A hire firm equips rigging crews who move safes, machines and stone slabs into buildings without a lift. On stairs they now use winches and six people. They need a radio-controlled, battery-powered tracked carrier that climbs stairs by itself, with flipper tracks at the front to help it on and off the flight, and a load deck that stays level. The operator stands clear of the machine and the load.

The machines work on stone, concrete and steel stairs, indoors and out, in rain and grit, from -10 to 40 °C. Nosings lie up to 350 mm apart along the slope. Crews charge from their existing 48 V chargers, and their strap hooks need 22 mm holes. A local workshop does the repairs with ordinary tools. If power or radio fails on a flight, the machine must stay where it is.

| Need | Target or limit |
|---|---|
| Payload, centred, its centre up to 300 mm over the deck | 1,500 kg on stairs to 30°, 750 kg to 35° |
| Deck kept level | on slopes to 35° |
| Load area | at least 1.4 × 1.9 m |
| Loading height | at most 800 mm |
| Width | at most 1.85 m |
| Length, flippers raised | at most 3.1 m |
| Own mass | at most 1,600 kg |
| Speed on stairs, full load | at least 7 m/min |
| Climbing on one charge, full load | at least 20 min |
| Emergency stop | EN ISO 13850, performance level d |
| Volume | 60 a year |
| Cost to build | at most €30,000 |

The designer's answer:

**What the stair asks**

Two numbers rule the machine: the pull up the flight, and where the weight falls while it climbs. I first budget 1,250 kg for the machine, but the pieces as drawn add up to about 1,435 kg, so I size with that. Loaded, it weighs 2,935 kg × 9.81 = 28.8 kN. A 30° stair takes half of that, 14.4 kN, and I allow an eighth of the weight for track drag, which makes 18 kN. At 35° with 750 kg the same sum gives about 15 kN, so 30° governs.

The track needs several nosings under it. Eight road wheels a side, 232 mm apart, give a flat run of 1,624 mm, which always covers four nosings at 350 mm. A fixed track long enough to reach the first steps as well would need the flippers' 0.95 m on top of its own 2.56 m, and 3.5 m breaks the length limit. Flippers give that reach only when it is wanted.

**Keeping the load uphill**

The deck hinges at the front and two rams lift its rear. A hinge just under the deck would be the easy place. But with the deck level, every 100 mm of hinge height moves the load's plumb line 58 mm down a 30° slope. A hinge at the deck's underside, 338 mm higher than mine, would move the load back 195 mm and the common centre of gravity about 100 mm. I estimate only 130 mm of margin ahead of the last sure nosing, so the hinge goes down to 328 mm above the floor, and two tongues reach to it from the deck.

Each 63 mm ram gives 47 kN at 150 bar. On their shortest lever, 235 mm, the two make 22 kN m; the payload and a deck of some 160 kg ask 17.3 on level ground, and about 20 if the deck is still down on a 30° slope. Both the hinge pin and the ram's foot sit in one pair of cheeks, so the force between them stays out of the frame.

**Driving the tracks**

Planetary track drives are efficient but dear. Stock worm reducers with brushless gear motors should help with the cost limit, and I pay for them in efficiency. 2 kW at 3,000 rpm is 6.4 N m; × 10 × 0.95 × 40 × 0.70 gives 1,700 N m at 7.5 rpm. On the track's cord radius of 167 mm that is 10.2 kN a side, 20.4 kN in all, at 7.9 m/min. From rest the worm passes only 47 %, but the motors' peak of 10.3 N m still starts the machine with 22 kN. Spring-applied brakes hold it.

The track's pull must not hang on the reducer's hollow shaft. A cast-iron drive tube carries the shaft in two 6211 bearings, 70 mm apart, with the sprocket's middle 62.5 mm beyond the outer one. At rated pull that bearing sees 10.2 × 132.5 / 70 = 19 kN. A short peak of 16 kN loads it with 30 kN, slightly over its static rating of about 29 kN, and the track's own tension comes on top. That stays open: the outer seat needs a stronger sealed bearing before release, to be watched in testing.

The tail must clear the floor at the foot of a 35° stair, so the keels stop at the last cross tube. Of what lies behind it, the drive plates' rear corners come nearest to the floor, and they clear it by 18 mm.

**Swinging the flippers**

Lifting the loaded nose takes an estimated 6.7 kN m where the tips meet level ground. The size 110 worm drive that turns each flipper's belt gives only 535 N m, so electric swing would need far larger gearing. The deck already needs a power pack, so the flippers share it. One 80 mm ram at 180 bar pushes with 90 kN, and on its best lever of 100 mm makes 9 kN m.

The flippers must turn from straight down to past upright, 190° in all. A ram straight on a crank meets a dead point before that, so it swings a rocker, whose link pushes the crank. Ram foot, rocker and lever pivot share one 25 mm pedestal plate, which keeps the ram's force inside it.

Two independent flippers would need two rams and two linkages. I tie them with a 55 mm cross bar instead. If one flipper alone bears at the 200 bar relief, half of the levers' 10 kN m reaches it by way of the free flipper, as torsion in the bar. In the bar's 41.9 mm square ends, 5 kN m gives 5,000,000 / (0.208 × 41.9³) = 330 MPa of shear. S355 of this thickness would yield at 193, so the bar is quenched and tempered 42CrMo4, nowhere welded, which yields at about 375; fatigue at the square's shoulder has still to be worked out. The flipper belts run at the speed of the tracks.

**Making sixty a year**

Sixty machines don't pay for press tools. The frame is sawn tube and laser-cut plate, mostly S355, welded in a jig. Heat pulls bearing seats out of true, so these are bored after welding. The wheels are cut from polyethylene rod and plate and screwed to steel hubs or sleeves. The wheels have no springs: at this speed the rubber tracks have to do, and it saves cost. The drive tube is the exception, sand cast because its 245 mm flange would waste most of a bar.

**Power and stopping**

The heaviest climb draws about 90 A, so a 48 V, 40 Ah battery lasts 40 / 90 h, or 27 minutes. The controller keeps the total under 180 A. Stop buttons on both rear corners and the receiver's stop relays feed a two-channel safety relay. It drops the contactor, centres the valves and lets the brakes close. Cables and hoses lie inside the hull, and the stop buttons' leads in the tail tube; the tilt sensor's lead crosses at the deck's hinge, where it moves least.

**Assembly and service**

The welded frame comes first, then road wheels, drive tubes, main reducers and sprockets. The ram linkage goes in before the front panel and the levers. The belt reducers are aligned with the pivot pin, and their dowel holes are reamed in place. Flippers, idlers, hydraulics, electrics and deck follow, and the tracks and side skins come last. An M20 screw tensions each track; the idler also runs back 80 mm, so that the track can be levered off. A prop holds the raised deck, and a hand pump on the rear coupler raises it without power.

**Check against the brief**

- Payload: pull met by calculation, 20.4 kN against 18; the reducers' rating for 1,700 N m is to be checked. Grip isn't shown: 30° asks a friction of 0.58 and 35° 0.70, so on wet steel the lugs must hook the nosings; to be tested. The strength of the deck rails behind the rams has to be worked out. Stability is to be tested; the 130 mm margin is an estimate for a centred load.
- Deck level to 35°: met with the front uphill, with 24 mm of ram stroke left; the machine must therefore come down backwards. Nose first, the load would lean down the stair, and the tilt sensor would notice only once the machine had tipped over the edge. So an ultrasonic sensor looks down through the hull's floor, 0.4 m behind the flippers' pivot. I estimate the empty machine's centre of gravity 0.9 m behind that pivot, so the sensor finds the edge 0.5 m before the machine tips, nearly 4 s at 7.9 m/min; a centred load adds to that. If the ground lies over 120 mm too deep there, or the echo fails, the controller blocks forward drive, unless the nose is more than 3° up, as in climbing; to be tested.
- Load area: met, plate 1.62 × 2.15 m.
- Loading height: met, 719 mm.
- Width: met, 1,644 mm over the deck, which leaves 103 mm a side for the pressure-sensitive edge.
- Length: met, 2.79 m from the idler fully forward to the stop buttons.
- Mass: about 1,435 kg as drawn, inside the limit but nearly 15 % over my budget; to be weighed.
- Speed: met by calculation, 7.9 m/min.
- Climbing time: 27 minutes by calculation for the tracks alone; to be tested with the pump in use and a cold battery.
- Emergency stop: the relay is rated for level d; the whole circuit is to be validated.
- Holding without power or radio: brakes and load-holding valves are provided; to be tested on a flight.
- Rain, grit and temperature: sealed bearings and a gasketed control box; to be tested.
- Hooks: deck and subframe have 22 mm holes; the thin tube wall round them is to be tested.
- Chargers: a charge socket is provided; the crews' charging voltage is to be checked against this battery.
- Repairs: screws, circlips, shaft keys and press fits hold the wearing parts, so spanners, hexagon keys, screwdrivers, circlip pliers, a puller and a press should do; to be tried in a workshop.
- Volume: the processes need no press tools, but sixty a year isn't shown; the hours for welding, boring and assembly must be added up.
- Cost: not costed; parts and labour must be priced against the €30,000 before release. Stock worm drives, a single flipper ram, unsprung wheels and tube-and-plate welding serve it.

Weak spots remain. Worms and brakes mean that the machine can't be towed; a way to recover a dead one from a flight is still needed. Nothing guards the gap under the deck, so people must stay clear. Before release, a pressure-sensitive edge must stop the deck's descent, and the tracks with it. Deck and subframe close to 3 mm, so the edge must hang outside them, leave the hook holes and stop buttons free, and be deeper than the deck runs on; how far that is has to be tested, and the edge adds cost. The model still lacks this edge, so that guard is missed. Steep flippers would hit the raised deck, and only the controller prevents that; limit switches that cut the flipper and deck valves must be added to back it up. With the ram's full force on one flipper, its middle wheel would get 13.4 kN and its first wheel 30, where two small bearings are rated for about 13 at rest. The nose should lift before that; if a sum doesn't bear this out, these wheels need larger bearings. It is also to be tested. Road wheel bearings are near their static rating on a single nosing, and side load from steering can take them over it, so larger ones, with wider tubes, must go in before release.

design.py (build123d, millimetres) builds the pieces and their assembly, and ends with product, the parts list, where each made piece names the folder of its shop programs. Its other words: bodies: what moves as one, the first standing still; joins: how the copies of a body hold; joints: a tree, each at 0 in the pose drawn; stops: copies that meet at the end of a range; loops: pins that close a linkage; couples: gears, screws, belts and cables; cables: drawn only; order: each copy with the way it comes from, and how far; show: about six seconds of the product at work; carries: the load of its use; yearly: how many are made in a year; spec: the ratings, loads, sizes and flows of such a product; drives: what moves each axis; tools: tool points with their payload. Part 1 of 4:

FILE: design.py
"""Stair-climbing crawler chassis with two flipper tracks and a levelling deck.

x runs across the machine (+x is its left side), y to the rear, z up; y = 0 is the pivot of the arms.
"""
from collections import defaultdict
from math import acos, atan2, cos, degrees, dist, hypot, radians, sin, sqrt, tan
from types import SimpleNamespace as Sizes

from build123d import *


# ---------------------------------------------------------------- sizes

# Main tracks and running gear
TRACK_X = 638  # middle of each track
TRACK = Sizes(width=280, body=28, lug=20, cord=12, links=98, long_lug=260, short_lug=185, lug_foot=26, lug_top=15, hole=(28, 32), guide=(22, 18, 25), guide_x=29, sink=0.3)
ROAD_D, ROAD_FIRST_Y, ROAD_PITCH, ROAD_COUNT = 170, 270, 232, 8
ROAD_Y = [ROAD_FIRST_Y + k * ROAD_PITCH for k in range(ROAD_COUNT)]
ROAD_Z = TRACK.lug + TRACK.body + ROAD_D / 2
ROLLER_D, ROLLER_Y, ROLLER_Z = 130, (750, 1440), 405
IDLER_D, IDLER_Y, IDLER_Z = 326, -30, 307
SPROCKET = Sizes(y=2120, z=300, root=155, teeth=19, tooth=(22, 10, 22), t=25, pilot=80, circle=120, bolts=6)
TWIN_GAP = 84  # between the two wheels of a pair, for the guide lugs
BEARINGS = {"6204": (20, 47, 14), "6205": (25, 52, 15), "6207": (35, 72, 17), "6009": (45, 75, 16), "6010": (50, 80, 16), "6211": (55, 100, 21)}  # ISO 15, sealed
SHAFT_GRIP, FLOAT = 0.01, 0.2  # bearings on a turning shaft are k5 on it, and slide in their H7 seats with this much end float
SEAT_GRIP = 0.02  # in a wheel that turns on a fixed axle they are N7, and slide on the axle
ROLLER = Sizes(bearing="6205", tube_d=66, tube_l=76, shoulder=31, width=44, rim=13, dish=14, seat=50, flange=80, flange_t=12, cap=56, hub_l=56, socket=36, screw=10, screw_l=30, ring=(68, 3))
IDLER = Sizes(bearing="6207", tube_d=90, tube_l=76, shoulder=43, width=58, rim=20, dish=16, seat=64, flange=96, flange_t=12, cap=72, hub_l=68, socket=46, screw=12, screw_l=35, ring=(84, 4))
TAPPING = Sizes(d=5.5, length=32, head=(10.4, 2.6, 2), tip=(1.1, 4.4), pilot=4.2, clear=6)  # the screws for plastics that hold each wheel to its flange
HANGER, SEAT = (60, 20), Sizes(t=5, radius=5, under=70, up=22, width=50)  # the hanger is wide across the machine, against the side load of steering
SOCKET_Y, SLIDER_L = (150, 520), 495  # the idler's slider and the tube that it runs in
# The idler goes 27 forward to tension the track, and 80 back, which gives the 155 of slack that lifts the guide lugs over it.
TENSION = Sizes(z=366, thrust_y=45, nut_y=300, block=(44, 25), top=391, screw_l=300)
CLAMP = Sizes(y=478, block=(30, 10), screw=10, screw_l=30)  # holds the slider down in its socket

# Tubes: width, height, wall (EN 10219, corner radius twice the wall)
BEAM, KEEL, SOCKET, SLIDER, POST, RAIL, DECK_RAIL = (80, 50, 4), (60, 60, 3), (60, 60, 4), (50, 50, 4), (50, 50, 3), (50, 50, 2.5), (100, 50, 3)
THICK_PLATE, PLATE, DRIVE_PLATE_T, CAP_T, FLOOR_T, DECK_T, PANEL_T, SKIN_T = 25, 15, 12, 5, 2.5, 2.5, 2, 1.5
WELD_PLAY = 0.3  # of a hole round the bar that is welded into it

# Hull
BEAM_Z = 253  # middle of the side beams and cross tubes
BEAM_TOP, BEAM_UNDER = BEAM_Z + BEAM[1] / 2, BEAM_Z - BEAM[1] / 2
BEAM_Y = (155, 1925)
HULL_X, HULL_FRONT, HULL_REAR = 468, 268, 2340
CROSS_Y = (HULL_FRONT + BEAM[0] / 2, 730, 1320, 1880)
POST_Y = (HULL_FRONT + RAIL[0] / 2, 715, CROSS_Y[2])
POST_X = HULL_X - RAIL[0] / 2
KEEL_X, KEEL_FRONT = 150, -40
KEEL_REAR = CROSS_Y[3] + BEAM[0] / 2  # short of the tail, which must clear the floor at the foot of a 35 degree stair
BASE_X, BASE_FRONT = 235, -116
BASE_TOP = BEAM_UNDER + PLATE
BASE_SEAT = Sizes(deep=0.5, x=72, y=165, radius=40)  # milled for the arm reducers
LEVER_SLOT = Sizes(x=(16.5, 36), y=40)  # in the base plate, for the levers when the arms point down
DOWEL = (10, 30)
FLOOR_X, FLOOR_Z = 415, BEAM_TOP + FLOOR_T
PANEL_SCREW_X, PANEL_SCREW_Z = 440, (344, 560)
SKIN_REAR = CROSS_Y[3] - BEAM[0] / 2
VENT_D = 6  # drain and vent holes of closed tubes

# Subframe and deck
DECK_W, DECK_L = 1644, 2176
SUB_Z, PAD_T = 638, 3
SUB_UNDER = SUB_Z - RAIL[1] / 2
DECK_Z = SUB_Z + RAIL[1] + PAD_T
DECK_UNDER = DECK_Z - RAIL[1] / 2
DECK_MID = HULL_FRONT + DECK_L / 2
LASH_X, LASH_Y, LASH_D = 668, 896, 22  # from the middle of the ends and of the sides
DECK_RIB_Y = (750, 1177, 1600, 2020)
DECK_RAM_X, LUG_RISE, LUG_R, LUG_FOOT = 350, 50, 30, 70
# The hinge lies as low as the hull allows, so that the deck carries its load uphill as it levels.
DECK_HINGE, DECK_TILT = (297, BEAM_TOP + LUG_RISE), 35  # y, z
DOUBLER = (88, 100, 10)  # under the deck rails
TONGUE_FEET, TONGUE_LEG = (635, 980), 28  # where the two legs of a hinge tongue meet the deck rail, and their width
BRACE = Sizes(t=12, start=45, seam=40, toe=6, spread=205)  # from beside a tongue's eye inward to the deck's first rib
CHEEK_BAR = 30  # width of the tie between hinge and ram foot
DECK_RAM_FOOT, DECK_RAM_HEAD = (CROSS_Y[1], BEAM_TOP + LUG_RISE), (DECK_RIB_Y[1], DECK_UNDER - LUG_RISE)
# The service prop lies inside the left posts
PROP = Sizes(x=404, t=12, pivot=(1262, 580), width=45, seat=665, horns=(680, 715), gap=54, horn=12, journal=20, collar=30, screw=12, swing=50.2)
PROP_LUG_X, PROP_PLAY = POST_X - 19, 0.3

# Rams 63/35 for the deck and 80/36 for the arms, their pins and the DIN 471 circlips
RAM = Sizes(bore=63, rod=35, stroke=250, closed=525, tube=75, tail=38, base=24, piston=50, front=429, ports=(66, 362), port_z=47.5, clevis=None, sensor=1, pin="Ram pin")
ARM_RAM = Sizes(bore=80, rod=36, stroke=250, closed=500, tube=95, tail=55, base=30, piston=50, front=445, ports=(88, 382), port_z=57.5, clevis=THICK_PLATE + 2, sensor=-1, pin="Link pin")
EYE, PORT_D, SENSOR_X = Sizes(d=60, width=35, neck=38), 16.7, 130
PIN_D, PIN_PLAY, PIN_HEAD, CLIP = 30, 0.3, (40, 5), Sizes(groove=28.6, slot=1.6, t=1.5, outside=36)
RAM_GAP = EYE.width + 2
FORK = RAM_GAP + 2 * PLATE
SHIM = (42, PIN_D, 2)  # DIN 988, picked at assembly to take up the tolerance of two rolled plates and their welding
PIN_GRIP = FORK + SHIM[2] + 0.4  # from head to groove
TONGUE_X = DECK_RAM_X + (RAM_GAP - THICK_PLATE) / 2 - 1.5  # the outer cheeks guide the deck sideways

# Arms: s runs from the pivot to the tip, n toward the upper run of the belt
ARM_X, ARM_Z, ARM_ANGLE, ARM_RANGE = 370, 370, 37.3, (-90, 100)
ARM_INSIDE = 170  # between the two plates of an arm
ARM_ROOT_R, ARM_TIP_R, ARM_TIP_S, ARM_BORE = 100, 62, 1079, 130
ARM_AXLE_S, AXLE_D = (337, 747, 1058), 20
BAR_S, BAR_N, BAR_D, BAR_PLAY, BAR_SLEEVE_D, BAR_SET_SCREW = 332, 45, 55, 0.04, 70, 8
BAR_HOLE_D = 25  # the open holes in the arm plates
BAR_END = Sizes(square=42, corner=3, play=0.1, length=39, lead=2.5, block=80, screw=12, screw_l=35, thread_l=26, washer=(60, 12))  # in the inner plates
TIP = Sizes(start=1025, width=46, slot=(1050, 1112), slot_w=20.5, screw=8, screw_l=90)
FOOT = Sizes(s=876, back=55, knee=-85, front=-138, half=72, flare=28, high=52, base=10, wall=6, radius=8, sole=12, bolts=(18, -18))
BELT = Sizes(width=160, body=22, lug=16, cord=11, links=46, root=140, tip=94, lug_l=150, lug_w=25, notch=(13, 7), cog=(26, 16, 22, 15))
ARM_WHEEL = Sizes(width=100, web=60, rim=28, groove=(28, 18), bore=56, flange=(86, 5), ring=(72, 3))
ARM_WHEEL_D = [int(4 * (BELT.root - (BELT.root - BELT.tip) * s / ARM_AXLE_S[2])) / 2 for s in ARM_AXLE_S]
ARM_SPROCKET = Sizes(pockets=15, hub=80, circle=150, bolts=4, drum=37, washer=(37, 13, 3))
SPACER_D = 28
PIVOT = Sizes(flange=190, flange_t=14, collar=126, seat=110, journal=100, thrust=4, bore=72, shaft_start=76, hub_d=80, hub_x=(14, 70), bush=(40, 44, 40))
# The arm ram swings a rocker, whose link pushes the levers' crank: 250 of stroke turn the arms through 190 degrees.
CRANK, CRANK_ANGLE, ARM_RAM_FOOT = 125, 52, (830, 540)
ROCKER = Sizes(pivot=(160, 278), link=280, ram=225, ram_angle=-12, eye=32, web=165, web_d=30)
LINK = Sizes(length=250, eye=30, bow=(112, 14), waist=22)  # bowed to pass over the levers' hubs
LINK_BUSH, LINK_PIN_PLAY = (PIN_D, 34, THICK_PLATE), 0.04  # ISO 3547 bushes, on pins that are ground to f7
PEDESTAL = Sizes(front=-70, eye=33, top=[(790, 470), (420, 365), (HULL_FRONT, 368)], heel=(893, 440), windows=[(75, 305, 50), (470, 303, 60), (560, 316, 80), (660, 345, 70), (775, 385, 60)],
                 screw=10, screw_angle=150)  # y, z and diameters
LEVER_R = (55, 40, 32)  # round the hub, the bar and the link's pin
JIG_HOLE, LEVER_JIG_HOLES, ROCKER_JIG_HOLES = 6.6, [(48, 66), (80, 40)], [(70, -8), (130, -15)]  # to screw them down for boring and welding
CHEEK_JIG_HOLES, BASE_JIG_HOLES = [(-80, 0), (-353, 0)], [(-54, -90), (54, -90), (-200, 230), (200, 230)]  # likewise

# Worm reducers and their brushless gear motors: NMRV 110 on feet for the arm belts, round VF 130 P on its flange for the tracks
ARM_REDUCER = Sizes(size=110, ratio=60, width=144, faces=148, base=127.5, top=168, nose=110, back=115, face=160, flange=130, bore=42, key=(12, 8, 100), quill=60, quill_l=155, boss=190, pilot=130,
                    circle=165, screw=10, feet=(170, 115), pads=(-82, 124), spigot=110, motor_circle=130, motor_screw=8, input=24, motor_d=110, motor_l=(80, 170, 70), motor_flange=12)
MAIN_REDUCER = Sizes(size=130, ratio=40, width=150, faces=162, shell=260, nose=128, back=135, face=180, flange=150, bore=45, key=(14, 9, 140), quill=70, quill_l=170, boss=245, pilot=180,
                     circle=215, screw=12, feet=None, spigot=130, motor_circle=165, motor_screw=10, input=28, motor_d=130, motor_l=(100, 220, 80), motor_flange=14)
PILOT_L, SPIGOT_L = 3.5, 4  # the h8 pilots on the reducers' faces, and the recesses that take them
SIDE_COVER = Sizes(d=216, t=4, circle=203, screws=8, head=(10, 5), corner_holes=[(-101, -116), (104, -116), (-99, 159), (104, 159)])  # of the arm reducers
ARM_REDUCER_X = 150
DRIVE = Sizes(mount_t=20, register=130, steps=(35, 43), cone=(124, 118), tube_l=159, bore=92, seats=(59, 129), collar=66, seat=50, hub_l=112, flange=150, flange_t=20, washer=(70, 8))  # along the shaft, from the reducer's face
DRIVE_PLATE_X = HULL_X - DRIVE_PLATE_T  # inner face
MAIN_FACE_X = DRIVE_PLATE_X - DRIVE.mount_t
MAIN_REDUCER_X = MAIN_FACE_X - MAIN_REDUCER.faces / 2
SHAFT_KEY, HUB_PLAY = (14, 9, 100), 0.08  # DIN 6885 A; H8/e8 in the keyed hubs
KEY_DEPTH = {12: 5, 14: 5.5}  # of the keyway in the shaft

PACK_Y, PACK_FEET = 1100, (200, 110)
BATTERY, BATTERY_Y, BATTERY_FEET = (260, 340, 220), 1580, (200, 380)
DRIVER, DRIVER_X, DRIVER_Y, DRIVER_FEET = (120, 160, 62), 215, (900, 1640), (100, 184)
BOX, BOX_Y, BOX_FEET, BUFFER_H = (460, 320, 150), 2090, (400, 260), 20
BOX_Z = FLOOR_Z + BUFFER_H
BOX_MOUTH, RIM_W, RIM_T = (BOX[0] - 2 * PANEL_T, BOX[1] - 2 * PANEL_T), 27, 5
GASKET = Sizes(t=6, inset=2, width=8)  # closed-cell foam on the rim of the box
LID = (BOX_MOUTH[0] + 2 * RIM_W + 10, BOX_MOUTH[1] + 2 * RIM_W + 10, 20)
LID_SCREWS = [(x, way * (BOX_MOUTH[1] / 2 + 18)) for x in (-200, 0, 200) for way in (1, -1)]
POWER_Z, SIGNAL_Z, REAR_Z = 34, 99, 91  # rows of cable glands, above the bottom of the box
POWER_OUTLETS = {"right main": -200, "right arm": -165, "pump": -120, "left arm": 165, "left main": 200}
FRONT_WAYS = {"right drivers": -185, "plus": -150, "minus": 40, "valves": 75, "tilt sensor": 135, "left drivers": 185}
REAR_WAYS = {"right stop": -210, "left stop": -180, "fuse": -150, "contactor": -100, "aerial": 189}
BOX_FRONT_HOLES = [(x, POWER_Z) for x in POWER_OUTLETS.values()] + [(x, SIGNAL_Z) for x in FRONT_WAYS.values()]
BOX_REAR_HOLES = [(x, REAR_Z) for x in REAR_WAYS.values()]
GLAND = Sizes(thread=20, bore=13.2, flats=24, high=22, barrel=8)
BOX_UNITS = {"Busbar": Sizes(at=(0, -70), body=(424, 40, 50), feet=(0, 56)), "Fuse": Sizes(at=(REAR_WAYS["fuse"], 40), body=(40, 100, 22), feet=(0, 116)),
             "Contactor": Sizes(at=(REAR_WAYS["contactor"], 40), body=(50, 70, 80), feet=(0, 88)), "Converter": Sizes(at=(-15, 40), body=(60, 90, 38), feet=(0, 106)),
             "Receiver": Sizes(at=(200, 30), body=(40, 80, 28), feet=(0, 96)), "Safety relay": Sizes(at=(-196, 50), body=(45, 100, 100), feet=(0, 116)),
             "Precharge unit": Sizes(at=(-60, 40), body=(24, 70, 35), feet=(0, 116))}
BOARD, BOARD_AT, STANDOFF_H = (110, 140, 1.6), (110, 50), 10
PLUG_SEAT = 3  # the floor of a header, over the board
BOARD_HOLES = [(x, y) for x in (-50, 50) for y in (-65, -3, 65)] + [(7, -65)]
BOARD_PLUGS = {"supply": (-46, 48), "stop": (-46, 30), "contactor": (-46, 12), "valves": (-46, -25), "right drivers": (-12, -61), "tilt sensor": (25, -61), "left drivers": (46, -25), "receiver": (46, 15)}
REAR_FITTINGS = {"Isolator": ((REAR_WAYS["fuse"] + REAR_WAYS["contactor"]) / 2, 565, 22), "Aerial": (REAR_WAYS["aerial"], 540, 12),
                 "Charge socket": (40, 520, 22), "Rescue coupler": (120, 560, 20)}  # x, z, thread
STOP = Sizes(x=745, body=(70, 42, 34), feet=(84, 0), hole=12)  # the stop stations, on the subframe's rear corners
GROMMET = Sizes(hole=12, bore=6, flange=16, barb=13.5, lip=1.5)
POWER_D, BUS_D = 13, 7  # of the cables
SUPPLY_X, BUS_X, TILT_X = 143, 292, 70  # their runs along the floor
CLIPS = ([(POWER_D, side * SUPPLY_X, y, side) for side in (1, -1) for y in (1190, 1410)] + [(BUS_D, side * BUS_X, y, side) for side in (1, -1) for y in (1120, 1400, 1660)]
         + [(BUS_D, TILT_X, y, 1) for y in (420, 640)])  # size, x, y, and the side that the screw is on
CLIP_REACH = 9  # from the cable to the clip's screw
SENSOR, SENSOR_FEET = (50, 36, 24), 66
EDGE_SENSOR = Sizes(at=(-72, 400), thread=30, high=60, barrel=20, reach=34)  # in the hull's floor; reach is that of its T-piece

# ISO metric fasteners
PITCH = {3: 0.5, 4: 0.7, 6: 1, 8: 1.25, 10: 1.5, 12: 1.75, 16: 2, 20: 2.5, 24: 3}
TAP_DRILL = {3: 2.5, 4: 3.3, 6: 5, 8: 6.8, 10: 8.5, 12: 10.2, 16: 14, 20: 17.5, 24: 21}
CLEAR = {3: 3.4, 4: 4.5, 6: 6.6, 8: 9, 10: 11, 12: 13.5, 16: 17.5, 20: 20.5}
HEXAGON = {10: (16, 6.4, 8.4), 12: (18, 7.5, 10.8), 16: (24, 10, 14.8), 20: (30, 12.5, 18), 24: (36, 15, 21.5)}  # across flats, head, nut
CAP_HEAD = {4: (7, 3), 6: (10, 5), 8: (13, 6), 10: (16, 8), 12: (18, 10)}  # diameter, key
RIVET_NUT = {4: Sizes(hole=6, head=8, collar=(8.5, 1.5), thread=6), 6: Sizes(hole=9, head=11, collar=(12, 2), thread=8)}  # countersunk, in the walls of tubes
CLINCH = {3: (4.2, 6.3, 1.5), 4: (5.4, 7.9, 2), 6: (8.7, 11, 4)}  # self-clinching nuts in sheet: hole, body, height
BUTTON_HEAD = {3: (5.7, 1.65, 2), 4: (7.6, 2.2, 2.5), 6: (10.5, 3.3, 4)}  # diameter, height, key

ON_FLOOR = (Align.CENTER, Align.CENTER, Align.MIN)
HANGING = (Align.CENTER, Align.CENTER, Align.MAX)


# ---------------------------------------------------------------- sketches that several pieces share

def polar(r, angle, centre=(0, 0)):
    return (centre[0] + r * cos(radians(angle)), centre[1] + r * sin(radians(angle)))


def corners(width, length):
    return sorted({(sx * width / 2, sy * length / 2) for sx in (-1, 1) for sy in (-1, 1)})


def ring_of(circle, count):
    """Points on a bolt circle, half a step off the X axis."""
    return [polar(circle / 2, (k + 0.5) * 360 / count) for k in range(count)]


def angle_to(start, end):
    return degrees(atan2(end[1] - start[1], end[0] - start[0]))


def wraps(circles):
    """A band round circles (u, v, r), taken anticlockwise: for each, the angle at which the band meets it and the angle that it wraps."""
    leave = [degrees(atan2(b[1] - a[1], b[0] - a[0]) - acos((a[2] - b[2]) / dist(a[:2], b[:2]))) for a, b in zip(circles, circles[1:] + circles[:1])]
    return [(leave[k - 1], (leave[k] - leave[k - 1]) % 360) for k in range(len(circles))]


def band(circles, grow=0):
    """The face inside a band round circles; a radius of 0 is a corner."""
    arcs = wraps(circles)
    with BuildSketch(mode=Mode.PRIVATE) as face:
        with BuildLine():
            for k, ((u, v, r), (start, wrap)) in enumerate(zip(circles, arcs)):
                before = circles[k - 1]
                Line(polar(before[2] + grow, start, before), polar(r + grow, start, (u, v)))
                if r + grow:
                    ThreePointArc(*[polar(r + grow, start + share * wrap, (u, v)) for share in (0, 0.5, 1)])
        make_face()
    return face.sketch


def links_along(circles, cord, count, first):
    """Places of a belt's links on its inner face, evenly spaced along its cords: X along the belt, Z outward. One lies at the angle `first` on the first circle."""
    runs, arcs = [], wraps(circles)
    for k, ((u, v, r), (start, wrap)) in enumerate(zip(circles, arcs)):
        after = circles[(k + 1) % len(circles)]
        runs.append((radians(wrap) * (r + cord), (u, v, r), start, wrap))
        runs.append((sqrt(dist((u, v), after[:2]) ** 2 - (r - after[2]) ** 2), (u, v, r), start + wrap, 0))
    total = sum(run[0] for run in runs)
    offset = radians((first - arcs[0][0]) % 360) * (circles[0][2] + cord)
    places = []
    for link in range(2 * count):
        left = (offset + link * total / count / 2) % total
        for length, (u, v, r), angle, wrap in runs:
            if left <= length:
                break
            left -= length
        angle += wrap * left / length
        point = polar(0 if wrap else left, angle + 90, polar(r, angle, (u, v)))
        places.append(Location(Plane((*point, 0), x_dir=(*polar(1, angle + 90), 0), z_dir=(*polar(1, angle), 0))))
    return places[::2], places[1::2]  # on the links, and half way between them


def stepped(outside, inside=(), edge=0.5):
    """Half section of a turned piece. Rows, from z = 0 up, are (diameter, length) or (diameter, next diameter, length); every outer corner gets a lead-in."""
    def trace(rows):
        points, z = [], 0
        for row in rows:
            points += [(row[0] / 2, z), (row[-2] / 2, z + row[-1])]
            z += row[-1]
        return points

    skin = trace(outside)
    loop = skin + (trace(inside) or [(0, 0), (0, skin[-1][1])])[::-1]
    loop = [Vector(p) for k, p in enumerate(loop) if dist(p, loop[k - 1]) > 1e-6]
    points = []
    for before, here, after in zip(loop[-1:] + loop, loop, loop[1:] + loop[:1]):
        a, b = here - before, after - here
        size = min(edge, 0.4 * a.length, 0.4 * b.length)
        convex = a.normalized().cross(b.normalized()).Z > 0.99 and here.X > 0 and size > 0.25
        points += [here - a.normalized() * size, here + b.normalized() * size] if convex else [here]
    with BuildSketch(Plane.XZ, mode=Mode.PRIVATE) as section:
        Polygon(*[(p.X, p.Y) for p in points], align=None)
    return section.sketch


def tapped(d, depth):
    """A blind tapped hole that goes down from z = 0, with its deeper core hole."""
    core, floor = TAP_DRILL[d] / 2, depth + 3 * PITCH[d]
    with BuildSketch(Plane.XZ, mode=Mode.PRIVATE) as section:
        Polygon((0, 0), (0, -floor - core * tan(radians(31))), (core, -floor), (core, -depth), (d / 2, -depth), (d / 2, 0), align=None)
    return Solid.revolve(section.sketch.face(), 360, Axis.Z)


def pilot_hole(depth):
    """The blind hole for a screw that forms its own thread in polyethylene; it goes down from z = 0."""
    r = TAPPING.pilot / 2
    with BuildSketch(Plane.XZ, mode=Mode.PRIVATE) as section:
        Polygon((0, 0), (0, -depth - r * tan(radians(31))), (r, -depth), (r, 0), align=None)
    return Solid.revolve(section.sketch.face(), 360, Axis.Z)


def hexagon(flats, height):
    with BuildPart(mode=Mode.PRIVATE) as head:
        with BuildSketch():
            RegularPolygon(flats / 2, 6, major_radius=False)
        extrude(amount=height)
        revolve(stepped([(flats, 1.2 * flats, 0.08 * flats), (1.2 * flats, height - 0.16 * flats), (1.2 * flats, flats, 0.08 * flats)], edge=0), Axis.Z, mode=Mode.INTERSECT)
    return head.part


def tube_section(size):
    width, height, wall = size
    with BuildSketch(Plane.YZ, mode=Mode.PRIVATE) as section:
        RectangleRounded(width, height, 2 * wall)
        RectangleRounded(width - 2 * wall, height - 2 * wall, wall, mode=Mode.SUBTRACT)
    return section.sketch


def bent_section(first, second, angle, t, radius):
    """A strip with one bend, which starts at the origin: `first` lies flat along -X, `second` is the straight beyond the bend."""
    centre = (0, radius + t)
    inner, outer = polar(radius, angle - 90, centre), polar(radius + t, angle - 90, centre)
    with BuildSketch(Plane.XZ, mode=Mode.PRIVATE) as section:
        with BuildLine():
            Polyline((0, t), (-first, t), (-first, 0), (0, 0))
            CenterArc(centre, radius + t, -90, angle)
            Polyline(outer, polar(second, angle, outer), polar(second, angle, inner), inner)
            CenterArc(centre, radius, -90, angle)
        make_face()
    return section.sketch


def channel_section(plane, width, height, t):
    """A U that stands on its back, bent at a radius of one thickness."""
    with BuildSketch(plane, mode=Mode.PRIVATE) as section:
        RectangleRounded(width, 2 * height, 2 * t, align=(Align.CENTER, Align.MIN))
        with Locations((0, t)):
            RectangleRounded(width - 2 * t, 2 * height, t, align=(Align.CENTER, Align.MIN), mode=Mode.SUBTRACT)
        Rectangle(width, height, align=(Align.CENTER, Align.MIN), mode=Mode.INTERSECT)
    return section.sketch


def keyway(key, shaft_d, middle):
    """The room for a DIN 6885 key in a shaft along Z, on its +Y side."""
    with BuildPart(mode=Mode.PRIVATE) as room:
        with BuildSketch(Plane((0, shaft_d / 2 - KEY_DEPTH[key[0]], middle), x_dir=(0, 0, 1), z_dir=(0, 1, 0))):
            SlotOverall(key[2], key[0])
        extrude(amount=key[1])
    return room.part


def hub_keyway(key, bore):
    """How far from the axis a DIN 6885 keyway reaches in a hub."""
    return bore / 2 + key[1] - KEY_DEPTH[key[0]] + 0.3


# ---------------------------------------------------------------- tubes of frame and deck, each along X

TUBES = {  # section, length
    "Cross tube": (BEAM, 2 * TRACK_X - BEAM[0]),
    "Rear tube": (BEAM, 2 * DRIVE_PLATE_X),
    "Side beam": (BEAM, BEAM_Y[1] - BEAM_Y[0]),
    "Upright": (BEAM, ROLLER_Z - ROLLER.tube_d / 2 - CAP_T - BEAM_TOP),
    "Keel": (KEEL, KEEL_REAR - KEEL_FRONT),
    "Idler socket": (SOCKET, SOCKET_Y[1] - SOCKET_Y[0]),
    "Idler slider": (SLIDER, SLIDER_L),
    "Post": (POST, SUB_UNDER - BEAM_TOP),
    "Top rail": (RAIL, DECK_L - 2 * RAIL[0]),
    "Outrigger": (RAIL, DECK_W / 2 - RAIL[0] - HULL_X),
    "Deck rail": (DECK_RAIL, DECK_L - 2 * RAIL[0]),
    "Inner deck rib": (RAIL, 2 * DECK_RAM_X - DECK_RAIL[0]),
    "Outer deck rib": (RAIL, DECK_W / 2 - RAIL[0] - DECK_RAM_X - DECK_RAIL[0] / 2),
    "Side tube": (RAIL, DECK_L),
    "End tube": (RAIL, DECK_W),
    "Front tube": (RAIL, DECK_W),
    "Tail tube": (RAIL, DECK_W),
}
MITRED = ("Side tube", "End tube", "Front tube", "Tail tube")  # the long side is -Y
POST_MID = (SUB_UNDER + BEAM_TOP) / 2
TUBE_HOLES = {  # through one wall: place along the tube, the wall, diameter, whether that is the thread of a rivet nut
    "Cross tube": [(x, "-Y", 6, True) for x in (-PANEL_SCREW_X, PANEL_SCREW_X)],
    "Rear tube": [(x, "-Y", 6, True) for x in (-KEEL_X * 2, 0, KEEL_X * 2)],
    "Idler socket": [(CLAMP.y - sum(SOCKET_Y) / 2, "+Z", CLEAR[CLAMP.screw], False)],
    "Post": [(z - POST_MID, "-Y", 6, True) for z in PANEL_SCREW_Z],
    "Inner deck rib": [(x, "-Z", 4, True) for x in (-SENSOR_FEET / 2, SENSOR_FEET / 2)],
    "End tube": [(x, "-Y", LASH_D, False) for x in (-LASH_X, LASH_X)],
    "Front tube": [(x, "-Y", LASH_D, False) for x in (-LASH_X, LASH_X)] + [(x, "-Y", 6, True) for x in (-PANEL_SCREW_X, PANEL_SCREW_X)],
    "Tail tube": ([(x, "-Y", LASH_D, False) for x in (-LASH_X, LASH_X)] + [(x, "-Y", STOP.hole, False) for x in (-STOP.x, STOP.x)]
                  + [(x + u, "-Y", 4, True) for x in (-STOP.x, STOP.x) for u, _ in corners(*STOP.feet)] + [(-REAR_WAYS[f"{side} stop"], "+Y", GROMMET.hole, False) for side in ("left", "right")]),
    "Side tube": [(x, "-Y", LASH_D, False) for x in (-LASH_Y, LASH_Y)] + [(0, "-Z", VENT_D, False)],
    **{name: [(0, "-Z", VENT_D, False)] for name in ("Side beam", "Upright", "Keel", "Top rail", "Outrigger", "Deck rail", "Outer deck rib")},
}


def tube_wall(name, x, wall):
    """A point on the outside of a tube's wall, and the way out of it."""
    (width, height, _), _ = TUBES[name]
    out = {"-Y": (0, -1, 0), "+Y": (0, 1, 0), "+Z": (0, 0, 1), "-Z": (0, 0, -1)}[wall]
    return (x, out[1] * width / 2, out[2] * height / 2), out


def sawn_tube(name):
    size, length = TUBES[name]
    with BuildPart() as tube:
        extrude(tube_section(size), amount=length / 2, both=True)
        if name in MITRED:
            with BuildSketch():
                with Locations((0, -size[0] / 2 - 1)):
                    Trapezoid(length + 2, size[0] + 2, 45, align=(Align.CENTER, Align.MIN))
            extrude(amount=size[1], both=True, mode=Mode.INTERSECT)
        for x, wall, d, for_nut in TUBE_HOLES.get(name, []):
            point, out = tube_wall(name, x, wall)
            with Locations(Plane(point, z_dir=out)):
                if for_nut:
                    CounterSinkHole(RIVET_NUT[d].hole / 2, RIVET_NUT[d].head / 2, size[2] + 1, 90)
                else:
                    Hole(d / 2, size[2] + 1)
    return tube.part


def make_cross_tube():
    return sawn_tube("Cross tube")


def make_rear_tube():
    return sawn_tube("Rear tube")


def make_side_beam():
    return sawn_tube("Side beam")


def make_upright():
    return sawn_tube("Upright")


def make_keel():
    return sawn_tube("Keel")


def make_idler_socket():
    return sawn_tube("Idler socket")


def make_idler_slider():
    return sawn_tube("Idler slider")


def make_post():
    return sawn_tube("Post")


def make_top_rail():
    return sawn_tube("Top rail")


def make_outrigger():
    return sawn_tube("Outrigger")


def make_deck_rail():
    return sawn_tube("Deck rail")


def make_inner_deck_rib():
    return sawn_tube("Inner deck rib")


def make_outer_deck_rib():
    return sawn_tube("Outer deck rib")


def make_side_tube():
    return sawn_tube("Side tube")


def make_end_tube():
    return sawn_tube("End tube")


def make_front_tube():
    return sawn_tube("Front tube")


def make_tail_tube():
    """The subframe's rear end: it carries the stop stations, and their leads run inside it."""
    return sawn_tube("Tail tube")


# ---------------------------------------------------------------- plates of frame and deck, each lying on z = 0

def tube_cap(size):
    with BuildPart() as cap:
        with BuildSketch():
            RectangleRounded(size[0], size[1], 2 * size[2])
        extrude(amount=CAP_T)
    return cap.part


def make_beam_cap():
    return tube_cap(BEAM)


def make_keel_cap():
    return tube_cap(KEEL)


REDUCER_FEET = [(side * ARM_REDUCER_X + x, y) for side in (1, -1) for y, x in corners(*ARM_REDUCER.feet)]
REDUCER_DOWELS = [(side * ARM_REDUCER_X + x, y) for side in (1, -1) for x, y in corners(ARM_REDUCER.feet[1], 0)]


def make_base_plate():
    """Its two seats and four dowel holes are cut after welding, in line with the pedestal's bore; at assembly the holes guide drill and reamer into the reducers' feet."""
    near, far = LEVER_SLOT.x
    with BuildPart() as plate:
        with BuildSketch() as outline:
            with Locations((0, BASE_FRONT)):
                Rectangle(2 * BASE_X, HULL_FRONT - BASE_FRONT, align=(Align.CENTER, Align.MIN))
            fillet(outline.vertices().group_by(Axis.Y)[0], 8)
            with Locations(*[(side * (near + far) / 2, LEVER_SLOT.y) for side in (1, -1)]):
                RectangleRounded(far - near, 2 * (LEVER_SLOT.y - BASE_FRONT), 8, align=(Align.CENTER, Align.MAX), mode=Mode.SUBTRACT)
            for spots, d in ((REDUCER_FEET, CLEAR[12]), (REDUCER_DOWELS, DOWEL[0]), (BASE_JIG_HOLES, JIG_HOLE)):
                with Locations(*spots):
                    Circle(d / 2, mode=Mode.SUBTRACT)
        extrude(amount=PLATE)
        with BuildSketch(Plane.XY.offset(PLATE)):
            with Locations(*[(side * (BASE_SEAT.x + BASE_X / 2), BASE_SEAT.y) for side in (1, -1)]):
                RectangleRounded(BASE_X, 2 * (BASE_SEAT.y - BASE_FRONT), BASE_SEAT.radius, align=(Align.CENTER, Align.MAX))
        extrude(amount=-BASE_SEAT.deep, mode=Mode.SUBTRACT)
    return plate.part


DRIVE_PLATE_TAPS = [(SKIN_REAR + 20 - SPROCKET.y, z - SPROCKET.z) for z in PANEL_SCREW_Z]  # side skin
DRIVE_PLATE_EDGE_TAPS = [(HULL_REAR - SPROCKET.y, z - SPROCKET.z, DRIVE_PLATE_T / 2) for z in PANEL_SCREW_Z]  # rear panel


def make_drive_plate():
    """Origin on the sprocket's axis, X to the rear, Y up."""
    step, under = SKIN_REAR + BEAM[0], SPROCKET.z - 135
    outline = [(SKIN_REAR, SUB_UNDER), (SKIN_REAR, BEAM_TOP), (step, BEAM_TOP), (step, BEAM_UNDER), (step + 80, under), (HULL_REAR - 110, under), (HULL_REAR, BEAM_UNDER), (HULL_REAR, SUB_UNDER)]
    with BuildPart() as plate:
        with BuildSketch():
            Polygon(*[(y - SPROCKET.y, z - SPROCKET.z) for y, z in outline], align=None)
            Circle((DRIVE.register + WELD_PLAY) / 2, mode=Mode.SUBTRACT)
            with Locations(*ring_of(MAIN_REDUCER.circle, 8)):
                Circle(CLEAR[MAIN_REDUCER.screw] / 2, mode=Mode.SUBTRACT)
        extrude(amount=DRIVE_PLATE_T)
        with Locations(*DRIVE_PLATE_TAPS):
            Hole(3)
        with Locations(*[Plane(point, z_dir=(1, 0, 0)) for point in DRIVE_PLATE_EDGE_TAPS]):
            add(tapped(6, 12), mode=Mode.SUBTRACT)
    return plate.part


def make_ram_lug():
    """An ear for the head of a deck ram."""
    rise = LUG_RISE - DOUBLER[2]
    with BuildPart() as ear:
        with BuildSketch():
            add(band([(-LUG_FOOT / 2, -rise, 0), (LUG_FOOT / 2, -rise, 0), (0, 0, LUG_R)]))
            Circle(PIN_D / 2, mode=Mode.SUBTRACT)
        extrude(amount=PLATE)
    return ear.part


CHEEK_HINGE = (DECK_HINGE[0] - DECK_RAM_FOOT[0], DECK_HINGE[1] - DECK_RAM_FOOT[1])


def make_ram_cheek():
    """Holds the deck's hinge pin and the foot of its ram, so that the 31 kN between them pass the frame by."""
    with BuildPart() as cheek:
        with BuildSketch():
            add(band([(-LUG_FOOT / 2, -LUG_RISE, 0), (LUG_FOOT / 2, -LUG_RISE, 0), (0, 0, LUG_R)]))
            add(band([(CHEEK_HINGE[0] - 20, -LUG_RISE, 0), (CHEEK_HINGE[0] + LUG_FOOT / 2, -LUG_RISE, 0), (*CHEEK_HINGE, LUG_R - 2)]))
            Rectangle(-CHEEK_HINGE[0], CHEEK_BAR, align=(Align.MAX, Align.CENTER))
            with Locations((0, 0), CHEEK_HINGE):
                Circle(PIN_D / 2, mode=Mode.SUBTRACT)
            with Locations(*CHEEK_JIG_HOLES):
                Circle(JIG_HOLE / 2, mode=Mode.SUBTRACT)
        extrude(amount=PLATE)
    return cheek.part


def make_rail_doubler():
    """Spreads the load of a tongue or a pair of lugs to both side walls of the deck rail."""
    return plain_sheet(*DOUBLER)


PEDESTAL_SEATS = [(y, z - ARM_Z) for y, z in (ROCKER.pivot, ARM_RAM_FOOT)]


def make_pedestal():
    """One plate for the levers' pin, the rocker and the foot of the arm ram, whose 90 kN stay inside it."""
    def rel(y, z, r=0):
        return (y, z - ARM_Z, r)

    (front_0, rear_0), (front_1, rear_1) = [(y - BEAM[0] / 2, y + BEAM[0] / 2) for y in CROSS_Y[:2]]
    under = [(front_0, BASE_TOP), (front_0, BEAM_TOP), (rear_0, BEAM_TOP), (rear_0, BEAM_UNDER), (front_1, BEAM_UNDER), (front_1, BEAM_TOP), (rear_1, BEAM_TOP)]
    with BuildPart() as pedestal:
        with BuildSketch():
            add(band([rel(PEDESTAL.front, BASE_TOP), rel(*under[0]), rel(*PEDESTAL.top[-1]), rel(0, ARM_Z, PIVOT.hub_d / 2)]))
            Polygon(*[rel(*spot)[:2] for spot in under[1:] + [PEDESTAL.heel] + PEDESTAL.top], align=None)
            add(band([rel(*PEDESTAL.top[0]), rel(*PEDESTAL.heel), rel(*ARM_RAM_FOOT, PEDESTAL.eye)]))
            Circle(PIVOT.bush[0] / 2, mode=Mode.SUBTRACT)
            with Locations(*PEDESTAL_SEATS):
                Circle(LINK_BUSH[1] / 2, mode=Mode.SUBTRACT)
            for y, z, d in PEDESTAL.windows:
                with Locations(rel(y, z)):
                    Circle(d / 2, mode=Mode.SUBTRACT)
        extrude(amount=THICK_PLATE)
        with Locations(Plane((*polar(PIVOT.hub_d / 2, PEDESTAL.screw_angle), THICK_PLATE / 2), z_dir=(*polar(1, PEDESTAL.screw_angle), 0))):
            Hole(PEDESTAL.screw / 2, PIVOT.hub_d / 2)
    return pedestal.part


HINGE_BUSH = (PIN_D, 34, 20)


def make_hinge_tongue():
    """Two legs that reach down from the deck rail, behind the subframe's front tube."""
    rise = DECK_UNDER - DOUBLER[2] - DECK_HINGE[1]
    with BuildPart() as tongue:
        with BuildSketch():
            Circle(LUG_R - 3)
            for y in TONGUE_FEET:
                foot = (y - DECK_HINGE[0], rise)
                Rectangle(hypot(*foot) + 2 * TONGUE_LEG, TONGUE_LEG, angle_to((0, 0), foot), align=(Align.MIN, Align.CENTER))
            with Locations((0, rise)):
                Rectangle(DECK_L, rise, align=(Align.MIN, Align.MIN), mode=Mode.SUBTRACT)
            Circle(HINGE_BUSH[1] / 2, mode=Mode.SUBTRACT)
        extrude(amount=THICK_PLATE)
    return tongue.part


RIB_CORNER_R = 2 * RAIL[2]
RIB_CORNER = (DECK_RIB_Y[0] - RAIL[0] / 2 + RIB_CORNER_R, DECK_UNDER + RIB_CORNER_R)  # centre of the first rib's lower front corner


def make_tongue_brace():
    """The diagonal that holds the raised deck against side load."""
    rib = dist(DECK_HINGE, RIB_CORNER) - RIB_CORNER_R
    with BuildPart() as brace:
        with BuildSketch():
            Polygon((BRACE.start, 0), (BRACE.start + BRACE.seam, 0), (rib, BRACE.spread), (rib, BRACE.spread + BRACE.seam), (BRACE.start, BRACE.toe), align=None)
        extrude(amount=BRACE.t)
    return brace.part


def make_prop():
    """Origin on its pivot, X along it. The short horn passes under the deck's rib and the long one stops against it."""
    half = PROP.gap / 2 + PROP.horn
    with BuildPart() as prop:
        with BuildSketch():
            Circle(PROP.width / 2)
            Polygon((0, -PROP.width / 2), (PROP.seat - 70, -PROP.width / 2), (PROP.seat - 25, -half), (PROP.horns[1], -half), (PROP.horns[1], -PROP.gap / 2), (PROP.seat, -PROP.gap / 2),
                    (PROP.seat, PROP.gap / 2), (PROP.horns[0], PROP.gap / 2), (PROP.horns[0], half), (PROP.seat - 25, half), (PROP.seat - 70, PROP.width / 2), (0, PROP.width / 2), align=None)
            Circle((PROP.journal + PROP_PLAY) / 2, mode=Mode.SUBTRACT)
        extrude(amount=PROP.t)
    return prop.part


def make_prop_lug():
    """Origin on the prop's pivot, X to the rear."""
    post = POST_Y[2] - POST[0] / 2 - PROP.pivot[0]
    with BuildPart() as lug:
        with BuildSketch():
            add(band([(post, -45, 0), (post, 28, 0), (0, 0, PROP.width / 2)]))
            Circle(PROP.screw / 2, mode=Mode.SUBTRACT)
        extrude(amount=PLATE)
    return lug.part


def make_prop_bush():
    """Its bolt clamps it to the lug, and the prop turns on it."""
    journal = PROP.t + 2 * PROP_PLAY
    with BuildPart() as bush:
        revolve(stepped([(PROP.journal, journal), (PROP.collar, PROP_LUG_X - PROP.x - journal + PROP_PLAY)], [(CLEAR[PROP.screw], PROP_LUG_X - PROP.x + PROP_PLAY)]), Axis.Z)
    return bush.part


def make_prop_rest():
    """A hook on the middle post."""
    reach = POST_X - POST[0] / 2 - PROP.x + 2
    with BuildPart() as rest:
        with BuildSketch():
            Polygon((0, 0), (0, -30), (reach + 10, -12), (reach + 10, 14), (reach + 4, 14), (reach, 0), align=None)
        extrude(amount=DOUBLER[2])
    return rest.part


def make_hanger():
    """Stands on the bearing tube; X across the machine, Y up from the wheel's axis."""
    with BuildPart() as hanger:
        with BuildSketch():
            with Locations((0, ROLLER.tube_d / 2)):
                Rectangle(HANGER[0], BEAM_UNDER - SEAT.t - ROAD_Z - ROLLER.tube_d / 2, align=(Align.CENTER, Align.MIN))
        extrude(amount=HANGER[1])
    return hanger.part


def make_hanger_seat():
    with BuildPart() as seat:
        extrude(bent_section(SEAT.under, SEAT.up, 90, SEAT.t, SEAT.radius), amount=SEAT.width / 2, both=True)
    return seat.part


def tension_block(foot):
    """Origin on the tension screw's axis, Y up."""
    with BuildPart() as block:
        with BuildSketch() as outline:
            with Locations((0, foot - TENSION.z)):
                Rectangle(TENSION.block[0], TENSION.top - foot, align=(Align.CENTER, Align.MIN))
            fillet(outline.vertices().group_by(Axis.Y)[-1], 6)
        extrude(amount=TENSION.block[1])
    return block.part


def make_thrust_block():
    return tension_block(IDLER_Z + SLIDER[1] / 2)


def make_nut_block():
    with BuildPart() as block:
        add(tension_block(BEAM_TOP + SOCKET[1]))
        Hole(10)  # M20
    return block.part


def make_clamp_block():
    with BuildPart() as block:
        with BuildSketch():
            RectangleRounded(CLAMP.block[0], CLAMP.block[0], 4)
        extrude(amount=CLAMP.block[1])
        Hole(CLAMP.screw / 2)
    return block.part


FLOOR_NUTS = ([(x, PACK_Y + y) for x, y in corners(*PACK_FEET)] + [(x, BATTERY_Y + y) for x, y in corners(*BATTERY_FEET)] + [(x, BOX_Y + y) for x, y in corners(*BOX_FEET)]
              + [(side * DRIVER_X + x, row + y) for side in (1, -1) for row in DRIVER_Y for x, y in corners(*DRIVER_FEET)] + [(x + side * (d / 2 + CLIP_REACH), y) for d, x, y, side in CLIPS])


def make_floor():
    front, bay = CROSS_Y[0], SPROCKET.y - MAIN_REDUCER.face
    with BuildPart() as floor:
        with BuildSketch():
            with Locations((0, front)):
                Rectangle(2 * FLOOR_X, HULL_REAR - 20 - front, align=(Align.CENTER, Align.MIN))
            with Locations((0, CROSS_Y[1] + BEAM[0] / 2 + 12)):  # round the pedestal
                RectangleRounded(THICK_PLATE + 20, 600, 10, align=(Align.CENTER, Align.MAX), mode=Mode.SUBTRACT)
            with Locations(*[(side * DECK_RAM_X, y) for side in (1, -1) for y in (DECK_HINGE[0], CROSS_Y[1])]):  # round the ram cheeks
                RectangleRounded(96, 96, 10, mode=Mode.SUBTRACT)
            with Locations((FLOOR_X, bay), (-FLOOR_X, bay)):  # round the main reducers
                RectangleRounded(2 * (FLOOR_X - MAIN_FACE_X + MAIN_REDUCER.faces + 32), 600, 10, align=(Align.CENTER, Align.MIN), mode=Mode.SUBTRACT)
            with Locations(EDGE_SENSOR.at):
                Circle((EDGE_SENSOR.thread + 0.3) / 2, mode=Mode.SUBTRACT)
            with Locations(*FLOOR_NUTS):
                Circle(CLINCH[6][0] / 2, mode=Mode.SUBTRACT)
        extrude(amount=FLOOR_T)
    return floor.part


FRONT_SCREWS = [(side * PANEL_SCREW_X, z) for side in (1, -1) for z in (BEAM_Z, SUB_Z)]


def make_front_panel():
    """X across, Y the height above the floor."""
    with BuildPart() as panel:
        with BuildSketch():
            with Locations((0, BEAM_UNDER)):
                RectangleRounded(2 * HULL_X, SUB_Z + 17 - BEAM_UNDER, 3, align=(Align.CENTER, Align.MIN))
                Rectangle(2 * BASE_X + 16, 2 * PLATE + 14, mode=Mode.SUBTRACT)
            with Locations((ARM_REDUCER_X, ARM_Z + ARM_REDUCER.size), (-ARM_REDUCER_X, ARM_Z + ARM_REDUCER.size)):  # the belt motors pass here
                RectangleRounded(ARM_REDUCER.flange + 6, ARM_REDUCER.flange + 6, 12, mode=Mode.SUBTRACT)
            with Locations((0, SUB_UNDER - 5)):  # and the pedestal with the arm ram and its rocker here
                RectangleRounded(ARM_RAM.tube + 15, ARM_Z + 50, 10, align=(Align.CENTER, Align.MAX), mode=Mode.SUBTRACT)
            with Locations(*FRONT_SCREWS):
                Circle(CLEAR[6] / 2, mode=Mode.SUBTRACT)
        extrude(amount=PANEL_T)
    return panel.part


REAR_SCREWS = [(side * (HULL_X - DRIVE_PLATE_T / 2), z) for side in (1, -1) for z in PANEL_SCREW_Z]
REAR_NUTS = [(x, BEAM_Z) for x, *_ in TUBE_HOLES["Rear tube"]]


def make_rear_panel():
    """X across, Y the height above the floor."""
    with BuildPart() as panel:
        with BuildSketch():
            with Locations((0, BEAM_UNDER + 12)):  # above the rear tube's edge, which is the tail's skid
                RectangleRounded(2 * HULL_X + 4, SUB_UNDER - BEAM_UNDER - 14, 3, align=(Align.CENTER, Align.MIN))
            with Locations(*REAR_SCREWS, *REAR_NUTS):
                Circle(CLEAR[6] / 2, mode=Mode.SUBTRACT)
            for x, z, thread in REAR_FITTINGS.values():
                with Locations((x, z)):
                    Circle((thread + 0.3) / 2, mode=Mode.SUBTRACT)
            with Locations((290, 520), (-290, 520)):  # cooling slots
                with GridLocations(0, 16, 1, 6):
                    SlotOverall(160, 6, mode=Mode.SUBTRACT)
        extrude(amount=PANEL_T)
    return panel.part


SKIN_SCREWS = [(SKIN_REAR + 20, z) for z in PANEL_SCREW_Z]
SKIN_NUTS = [(y, z) for y in POST_Y for z in PANEL_SCREW_Z]


def make_side_skin():
    """X to the rear, Y the height above the floor."""
    with BuildPart() as skin:
        with BuildSketch():
            with Locations((HULL_FRONT, BEAM_TOP + 1)):
                RectangleRounded(SKIN_REAR + 40 - HULL_FRONT, SUB_UNDER - BEAM_TOP - 5, 3, align=(Align.MIN, Align.MIN))
            with Locations(*SKIN_SCREWS, *SKIN_NUTS):
                Circle(CLEAR[6] / 2, mode=Mode.SUBTRACT)
        extrude(amount=SKIN_T)
    return skin.part


def plain_sheet(width, length, t):
    with BuildPart() as sheet:
        with BuildSketch():
            RectangleRounded(width, length, 5)
        extrude(amount=t)
    return sheet.part


WING_W = DECK_W / 2 - RAIL[0] / 2 - HULL_X - 2


def make_wing_sheet():
    return plain_sheet(WING_W, DECK_L - RAIL[0], SKIN_T)


def make_deck_plate():
    """1500 kg spread over the deck gives about 55 MPa in a panel between two ribs, and a man's foot in its middle 160."""
    return plain_sheet(DECK_W - RAIL[0] / 2, DECK_L - RAIL[0] / 2, DECK_T)


def make_deck_pad():
    return plain_sheet(36, 60, PAD_T)


def headed_pin(d, edge=0):
    """The head bears on z = PIN_HEAD[1]; `edge` breaks the groove's unloaded side."""
    head, thick = PIN_HEAD
    with BuildPart() as part:
        revolve(stepped([(head - 2, head, 1), (head, thick - 1), (d, PIN_GRIP - edge), (d, d - 2 * edge, edge), (CLIP.groove, CLIP.slot), (d, 3), (d, d - 2, 2)], edge=0), Axis.Z)
    return part.part


def make_ram_pin():
    """For the deck's hinges and the eyes of its rams."""
    return headed_pin(PIN_D - PIN_PLAY)


def make_link_pin():
    """For the arm ram, the rocker and the link."""
    return headed_pin(PIN_D - LINK_PIN_PLAY, 0.3)


# ---------------------------------------------------------------- running gear, each about Z

def bearing_tube(kind):
    """Its seats are bored after welding."""
    _, outer, wide = BEARINGS[kind.bearing]
    seat = (outer, wide + FLOAT / 2)
    with BuildPart() as tube:
        revolve(stepped([(kind.tube_d, kind.tube_l)], [seat, (outer - 6, kind.tube_l - 2 * seat[1]), seat]), Axis.Z)
    return tube.part


def make_roller_tube():
    return bearing_tube(ROLLER)


def make_idler_tube():
    return bearing_tube(IDLER)

def live_axle(kind):
    """Turns in the two bearings of a tube, and carries a hub on each end."""
    d, _, wide = BEARINGS[kind.bearing]
    end = [(d - 0.04, kind.socket - 2), (d + SHAFT_GRIP, wide)]
    with BuildPart() as axle:
        revolve(stepped([*end, (kind.shoulder, kind.tube_l - 2 * wide), *end[::-1]], edge=0.8), Axis.Z)
        with Locations(Plane((0, 0, kind.tube_l + 2 * end[0][1])), Plane((0, 0, 0), z_dir=(0, 0, -1))):
            add(tapped(kind.screw, 2.2 * kind.screw), mode=Mode.SUBTRACT)
    return axle.part


def make_roller_axle():
    return live_axle(ROLLER)


def make_idler_axle():
    return live_axle(IDLER)


def wheel_hub(kind):
    """Its nose, at z = 0, is drawn against the bearing by the centre screw; the seat is knurled, and the wheel is screwed to the flange."""
    d, nose = BEARINGS[kind.bearing][0], (TWIN_GAP - kind.tube_l) / 2
    web = kind.width - kind.dish
    cap = kind.hub_l - nose - web - kind.flange_t
    outside = [(kind.shoulder + 1, nose), (kind.seat + 0.1, web), (kind.flange, kind.flange_t), (kind.cap, kind.cap - 6, cap)]
    inside = [(d, kind.socket), (CLEAR[kind.screw], kind.hub_l - kind.socket - kind.screw), (CAP_HEAD[kind.screw][0] + 2, kind.screw)]
    with BuildPart() as hub:
        revolve(stepped(outside, inside, 0.8), Axis.Z)
        with Locations(*ring_of(*kind.ring)):
            Hole(TAPPING.clear / 2)
    return hub.part


def make_roller_hub():
    return wheel_hub(ROLLER)


def make_idler_hub():
    return wheel_hub(IDLER)


def pilot_depth(flange_t):
    return TAPPING.length - flange_t + 3


def dished_wheel(kind, d):
    outside = [(d - 4, d, 2), (d, kind.width - 5), (d, d - 6, 3)]
    dish = d - 2 * kind.rim
    inside = [(kind.seat, kind.width - kind.dish), (dish - 6, kind.dish - 3), (dish - 6, dish, 3)]
    with BuildPart() as wheel:
        revolve(stepped(outside, inside, 1), Axis.Z)
        with Locations(*[(*spot, kind.width - kind.dish) for spot in ring_of(*kind.ring)]):
            add(pilot_hole(pilot_depth(kind.flange_t)), mode=Mode.SUBTRACT)
    return wheel.part


def make_road_wheel():
    return dished_wheel(ROLLER, ROAD_D)


def make_top_roller():
    return dished_wheel(ROLLER, ROLLER_D)


def make_idler_wheel():
    return dished_wheel(IDLER, IDLER_D)


# Along the main shaft, z = 0 is the reducer's face.
DRIVE_BEARING = BEARINGS["6211"]
DRIVE_HUB_Z = DRIVE.seats[1] + DRIVE_BEARING[2]
SPROCKET_Z = TRACK_X - SPROCKET.t / 2 - MAIN_FACE_X
DRIVE_KEYS = ((MAIN_REDUCER.key, MAIN_REDUCER.bore, -MAIN_REDUCER.faces / 2), (SHAFT_KEY, DRIVE.seat, DRIVE_HUB_Z + DRIVE.hub_l / 2))  # key, shaft diameter, middle of the key
DRIVE_CLIP = Sizes(groove=103.5, slot=3.15, t=3, inside=88)  # DIN 472 100 x 3
DRIVE_CLIP_Z = DRIVE_HUB_Z + FLOAT


def make_drive_tube():
    """A cast housing for both bearings of the main shaft. Its recess takes the reducer's pilot, so that the two are in line whatever the drive plate does;
    the reducer's bolts clamp its flange to the inside of that plate."""
    seat, (register_end, cone_start) = DRIVE_BEARING[1], DRIVE.steps
    inside = [(MAIN_REDUCER.pilot + 2, MAIN_REDUCER.pilot, 1), (MAIN_REDUCER.pilot, SPIGOT_L - 1), (DRIVE.bore, DRIVE.seats[0] - SPIGOT_L), (seat, DRIVE_CLIP_Z - DRIVE.seats[0]),
              (DRIVE_CLIP.groove, DRIVE_CLIP.slot), (seat, DRIVE.tube_l - DRIVE_CLIP_Z - DRIVE_CLIP.slot - 1), (seat, seat + 2, 1)]
    outside = [(MAIN_REDUCER.boss - 2, MAIN_REDUCER.boss, 1), (MAIN_REDUCER.boss, DRIVE.mount_t - 2), (MAIN_REDUCER.boss, MAIN_REDUCER.boss - 2, 1), (DRIVE.register, register_end - DRIVE.mount_t),
               (DRIVE.register, DRIVE.cone[0], cone_start - register_end), (*DRIVE.cone, DRIVE.tube_l - cone_start)]
    with BuildPart() as tube:
        revolve(stepped(outside, inside, 0), Axis.Z)
        with Locations(*ring_of(MAIN_REDUCER.circle, 8)):
            Hole(CLEAR[MAIN_REDUCER.screw] / 2)
    return tube.part


DRIVE_SHAFT_START = -MAIN_REDUCER.faces
QUILL_END = (MAIN_REDUCER.quill_l - MAIN_REDUCER.faces) / 2 + 1  # the shaft's shoulder stands 1 clear of the reducer's hollow shaft


def make_drive_shaft():
    d, _, wide = DRIVE_BEARING
    rows = [(MAIN_REDUCER.bore - 0.03, QUILL_END - DRIVE_SHAFT_START), (d - 2, DRIVE.seats[0] - QUILL_END), (d + SHAFT_GRIP, wide), (DRIVE.collar, DRIVE.seats[1] - DRIVE.seats[0] - wide),
            (d + SHAFT_GRIP, wide - 1), (DRIVE.seat - HUB_PLAY, DRIVE.hub_l - 1)]
    with BuildPart() as shaft:
        revolve(stepped(rows, edge=1), Axis.Z)
        for key, seat, middle in DRIVE_KEYS:
            add(keyway(key, seat, middle - DRIVE_SHAFT_START), mode=Mode.SUBTRACT)
        with Locations((0, 0, sum(row[1] for row in rows))):
            add(tapped(16, 34), mode=Mode.SUBTRACT)
    return shaft.part


def make_sprocket_hub():
    face = SPROCKET_Z - DRIVE_HUB_Z
    outside = [(DRIVE.collar, face - DRIVE.flange_t), (DRIVE.flange, DRIVE.flange_t), (SPROCKET.pilot - 0.3, DRIVE.hub_l - face)]
    with BuildPart() as hub:
        revolve(stepped(outside, [(DRIVE.seat, DRIVE.hub_l)], 1), Axis.Z)
        with Locations(*ring_of(SPROCKET.circle, SPROCKET.bolts)):
            Hole(6)  # M12
        Box(SHAFT_KEY[0], hub_keyway(SHAFT_KEY, DRIVE.seat), DRIVE.hub_l, align=(Align.CENTER, Align.MIN, Align.MIN), mode=Mode.SUBTRACT)
    return hub.part


def make_sprocket():
    """Its teeth enter the holes of the track, whose steel cores lie in the gaps."""
    foot, tip, high = SPROCKET.tooth
    with BuildPart() as sprocket:
        with BuildSketch() as outline:
            Circle(SPROCKET.root)
            with PolarLocations(SPROCKET.root, SPROCKET.teeth):
                Polygon((-2, -foot / 2), (high / 2, -foot / 2 + 1), (high, -tip / 2), (high, tip / 2), (high / 2, foot / 2 - 1), (-2, foot / 2), align=None)
            fillet(outline.vertices().filter_by(lambda v: abs(hypot(v.X, v.Y) - SPROCKET.root) < 0.01), 1)
            Circle(SPROCKET.pilot / 2, mode=Mode.SUBTRACT)
            with Locations(*ring_of(SPROCKET.circle, SPROCKET.bolts)):
                Circle(CLEAR[12] / 2, mode=Mode.SUBTRACT)
            with PolarLocations(0.7 * SPROCKET.root, SPROCKET.bolts):
                Circle(30, mode=Mode.SUBTRACT)
        extrude(amount=SPROCKET.t)
    return sprocket.part


def make_end_washer():
    with BuildPart() as washer:
        Cylinder(DRIVE.washer[0] / 2, DRIVE.washer[1], align=ON_FLOOR)
        Hole(CLEAR[16] / 2)
    return washer.part


# ---------------------------------------------------------------- arms

TIP_END = ARM_TIP_S + ARM_TIP_R
FOOT_BOLTS, BAR_HOLES = [(FOOT.s, n) for n in FOOT.bolts], [(BAR_S, BAR_N), (BAR_S, -BAR_N)]


def make_arm_plate():
    """X along the arm, from the pivot."""
    with BuildPart() as plate:
        with BuildSketch():
            add(band([(0, 0, ARM_ROOT_R), (ARM_TIP_S, 0, ARM_TIP_R)]))
            Circle((ARM_BORE + WELD_PLAY) / 2, mode=Mode.SUBTRACT)
            with Locations((ARM_AXLE_S[0], 0), (ARM_AXLE_S[1], 0)):
                Circle(CLEAR[AXLE_D] / 2, mode=Mode.SUBTRACT)
            with Locations(*BAR_HOLES):
                Circle(BAR_HOLE_D / 2, mode=Mode.SUBTRACT)
            with Locations(*FOOT_BOLTS):
                Circle(8, mode=Mode.SUBTRACT)  # M16
            with Locations((sum(TIP.slot) / 2, 0)):
                SlotCenterToCenter(TIP.slot[1] - TIP.slot[0], TIP.slot_w, mode=Mode.SUBTRACT)
        extrude(amount=PLATE)
    return plate.part


def make_inner_arm_plate():
    """Its upper hole is opened to a square for the cross bar's end."""
    with BuildPart() as plate:
        add(make_arm_plate())
        with BuildSketch():
            with Locations((BAR_S, BAR_N)):
                RectangleRounded(BAR_END.square, BAR_END.square, BAR_END.corner)
        extrude(amount=PLATE, mode=Mode.SUBTRACT)
    return plate.part


def make_bar_block():
    """Welded inside the inner plate, it lengthens the square, and its notch clears the first axle's spacer. Origin on the bar, X along the arm."""
    with BuildPart() as block:
        with BuildSketch():
            with Locations((0, -BAR_N)):
                RectangleRounded(BAR_END.block, BAR_END.block, 9, align=(Align.CENTER, Align.MIN))
            RectangleRounded(BAR_END.square, BAR_END.square, BAR_END.corner, mode=Mode.SUBTRACT)
            with Locations((ARM_AXLE_S[0] - BAR_S, -BAR_N)):
                Circle(SPACER_D / 2 + 1, mode=Mode.SUBTRACT)
        extrude(amount=THICK_PLATE)
    return block.part


TIP_BLOCK_END = TIP_END - 4


def make_tip_block():
    """Origin on the tip axle, X along the arm."""
    s = ARM_AXLE_S[2]
    with BuildPart() as block:
        with BuildSketch() as outline:
            with Locations((TIP.start - s, 0)):
                Rectangle(TIP_BLOCK_END - TIP.start, TIP.width, align=(Align.MIN, Align.CENTER))
            fillet(outline.vertices().group_by(Axis.X)[0], 9)
            fillet(outline.vertices().group_by(Axis.X)[-1], 15)
            with Locations((sum(TIP.slot) / 2 - s, 0)):
                SlotCenterToCenter(TIP.slot[1] - TIP.slot[0], TIP.slot_w, mode=Mode.SUBTRACT)
        extrude(amount=THICK_PLATE)
        with Locations(Plane((TIP_BLOCK_END - s, 0, THICK_PLATE / 2), z_dir=(1, 0, 0))):
            Hole(CLEAR[TIP.screw] / 2, TIP_BLOCK_END - TIP.slot[1])
    return block.part


ARM_HALF = ARM_INSIDE / 2 + PLATE  # to the outer face of a plate
TIP_HEAD, TIP_THREAD, TIP_SHANK = HEXAGON[AXLE_D][:2], 24, AXLE_D - 0.03
TIP_GRIP = 2 * (ARM_HALF + THICK_PLATE)
TIP_AXLE_L = TIP_HEAD[1] + TIP_GRIP + 21
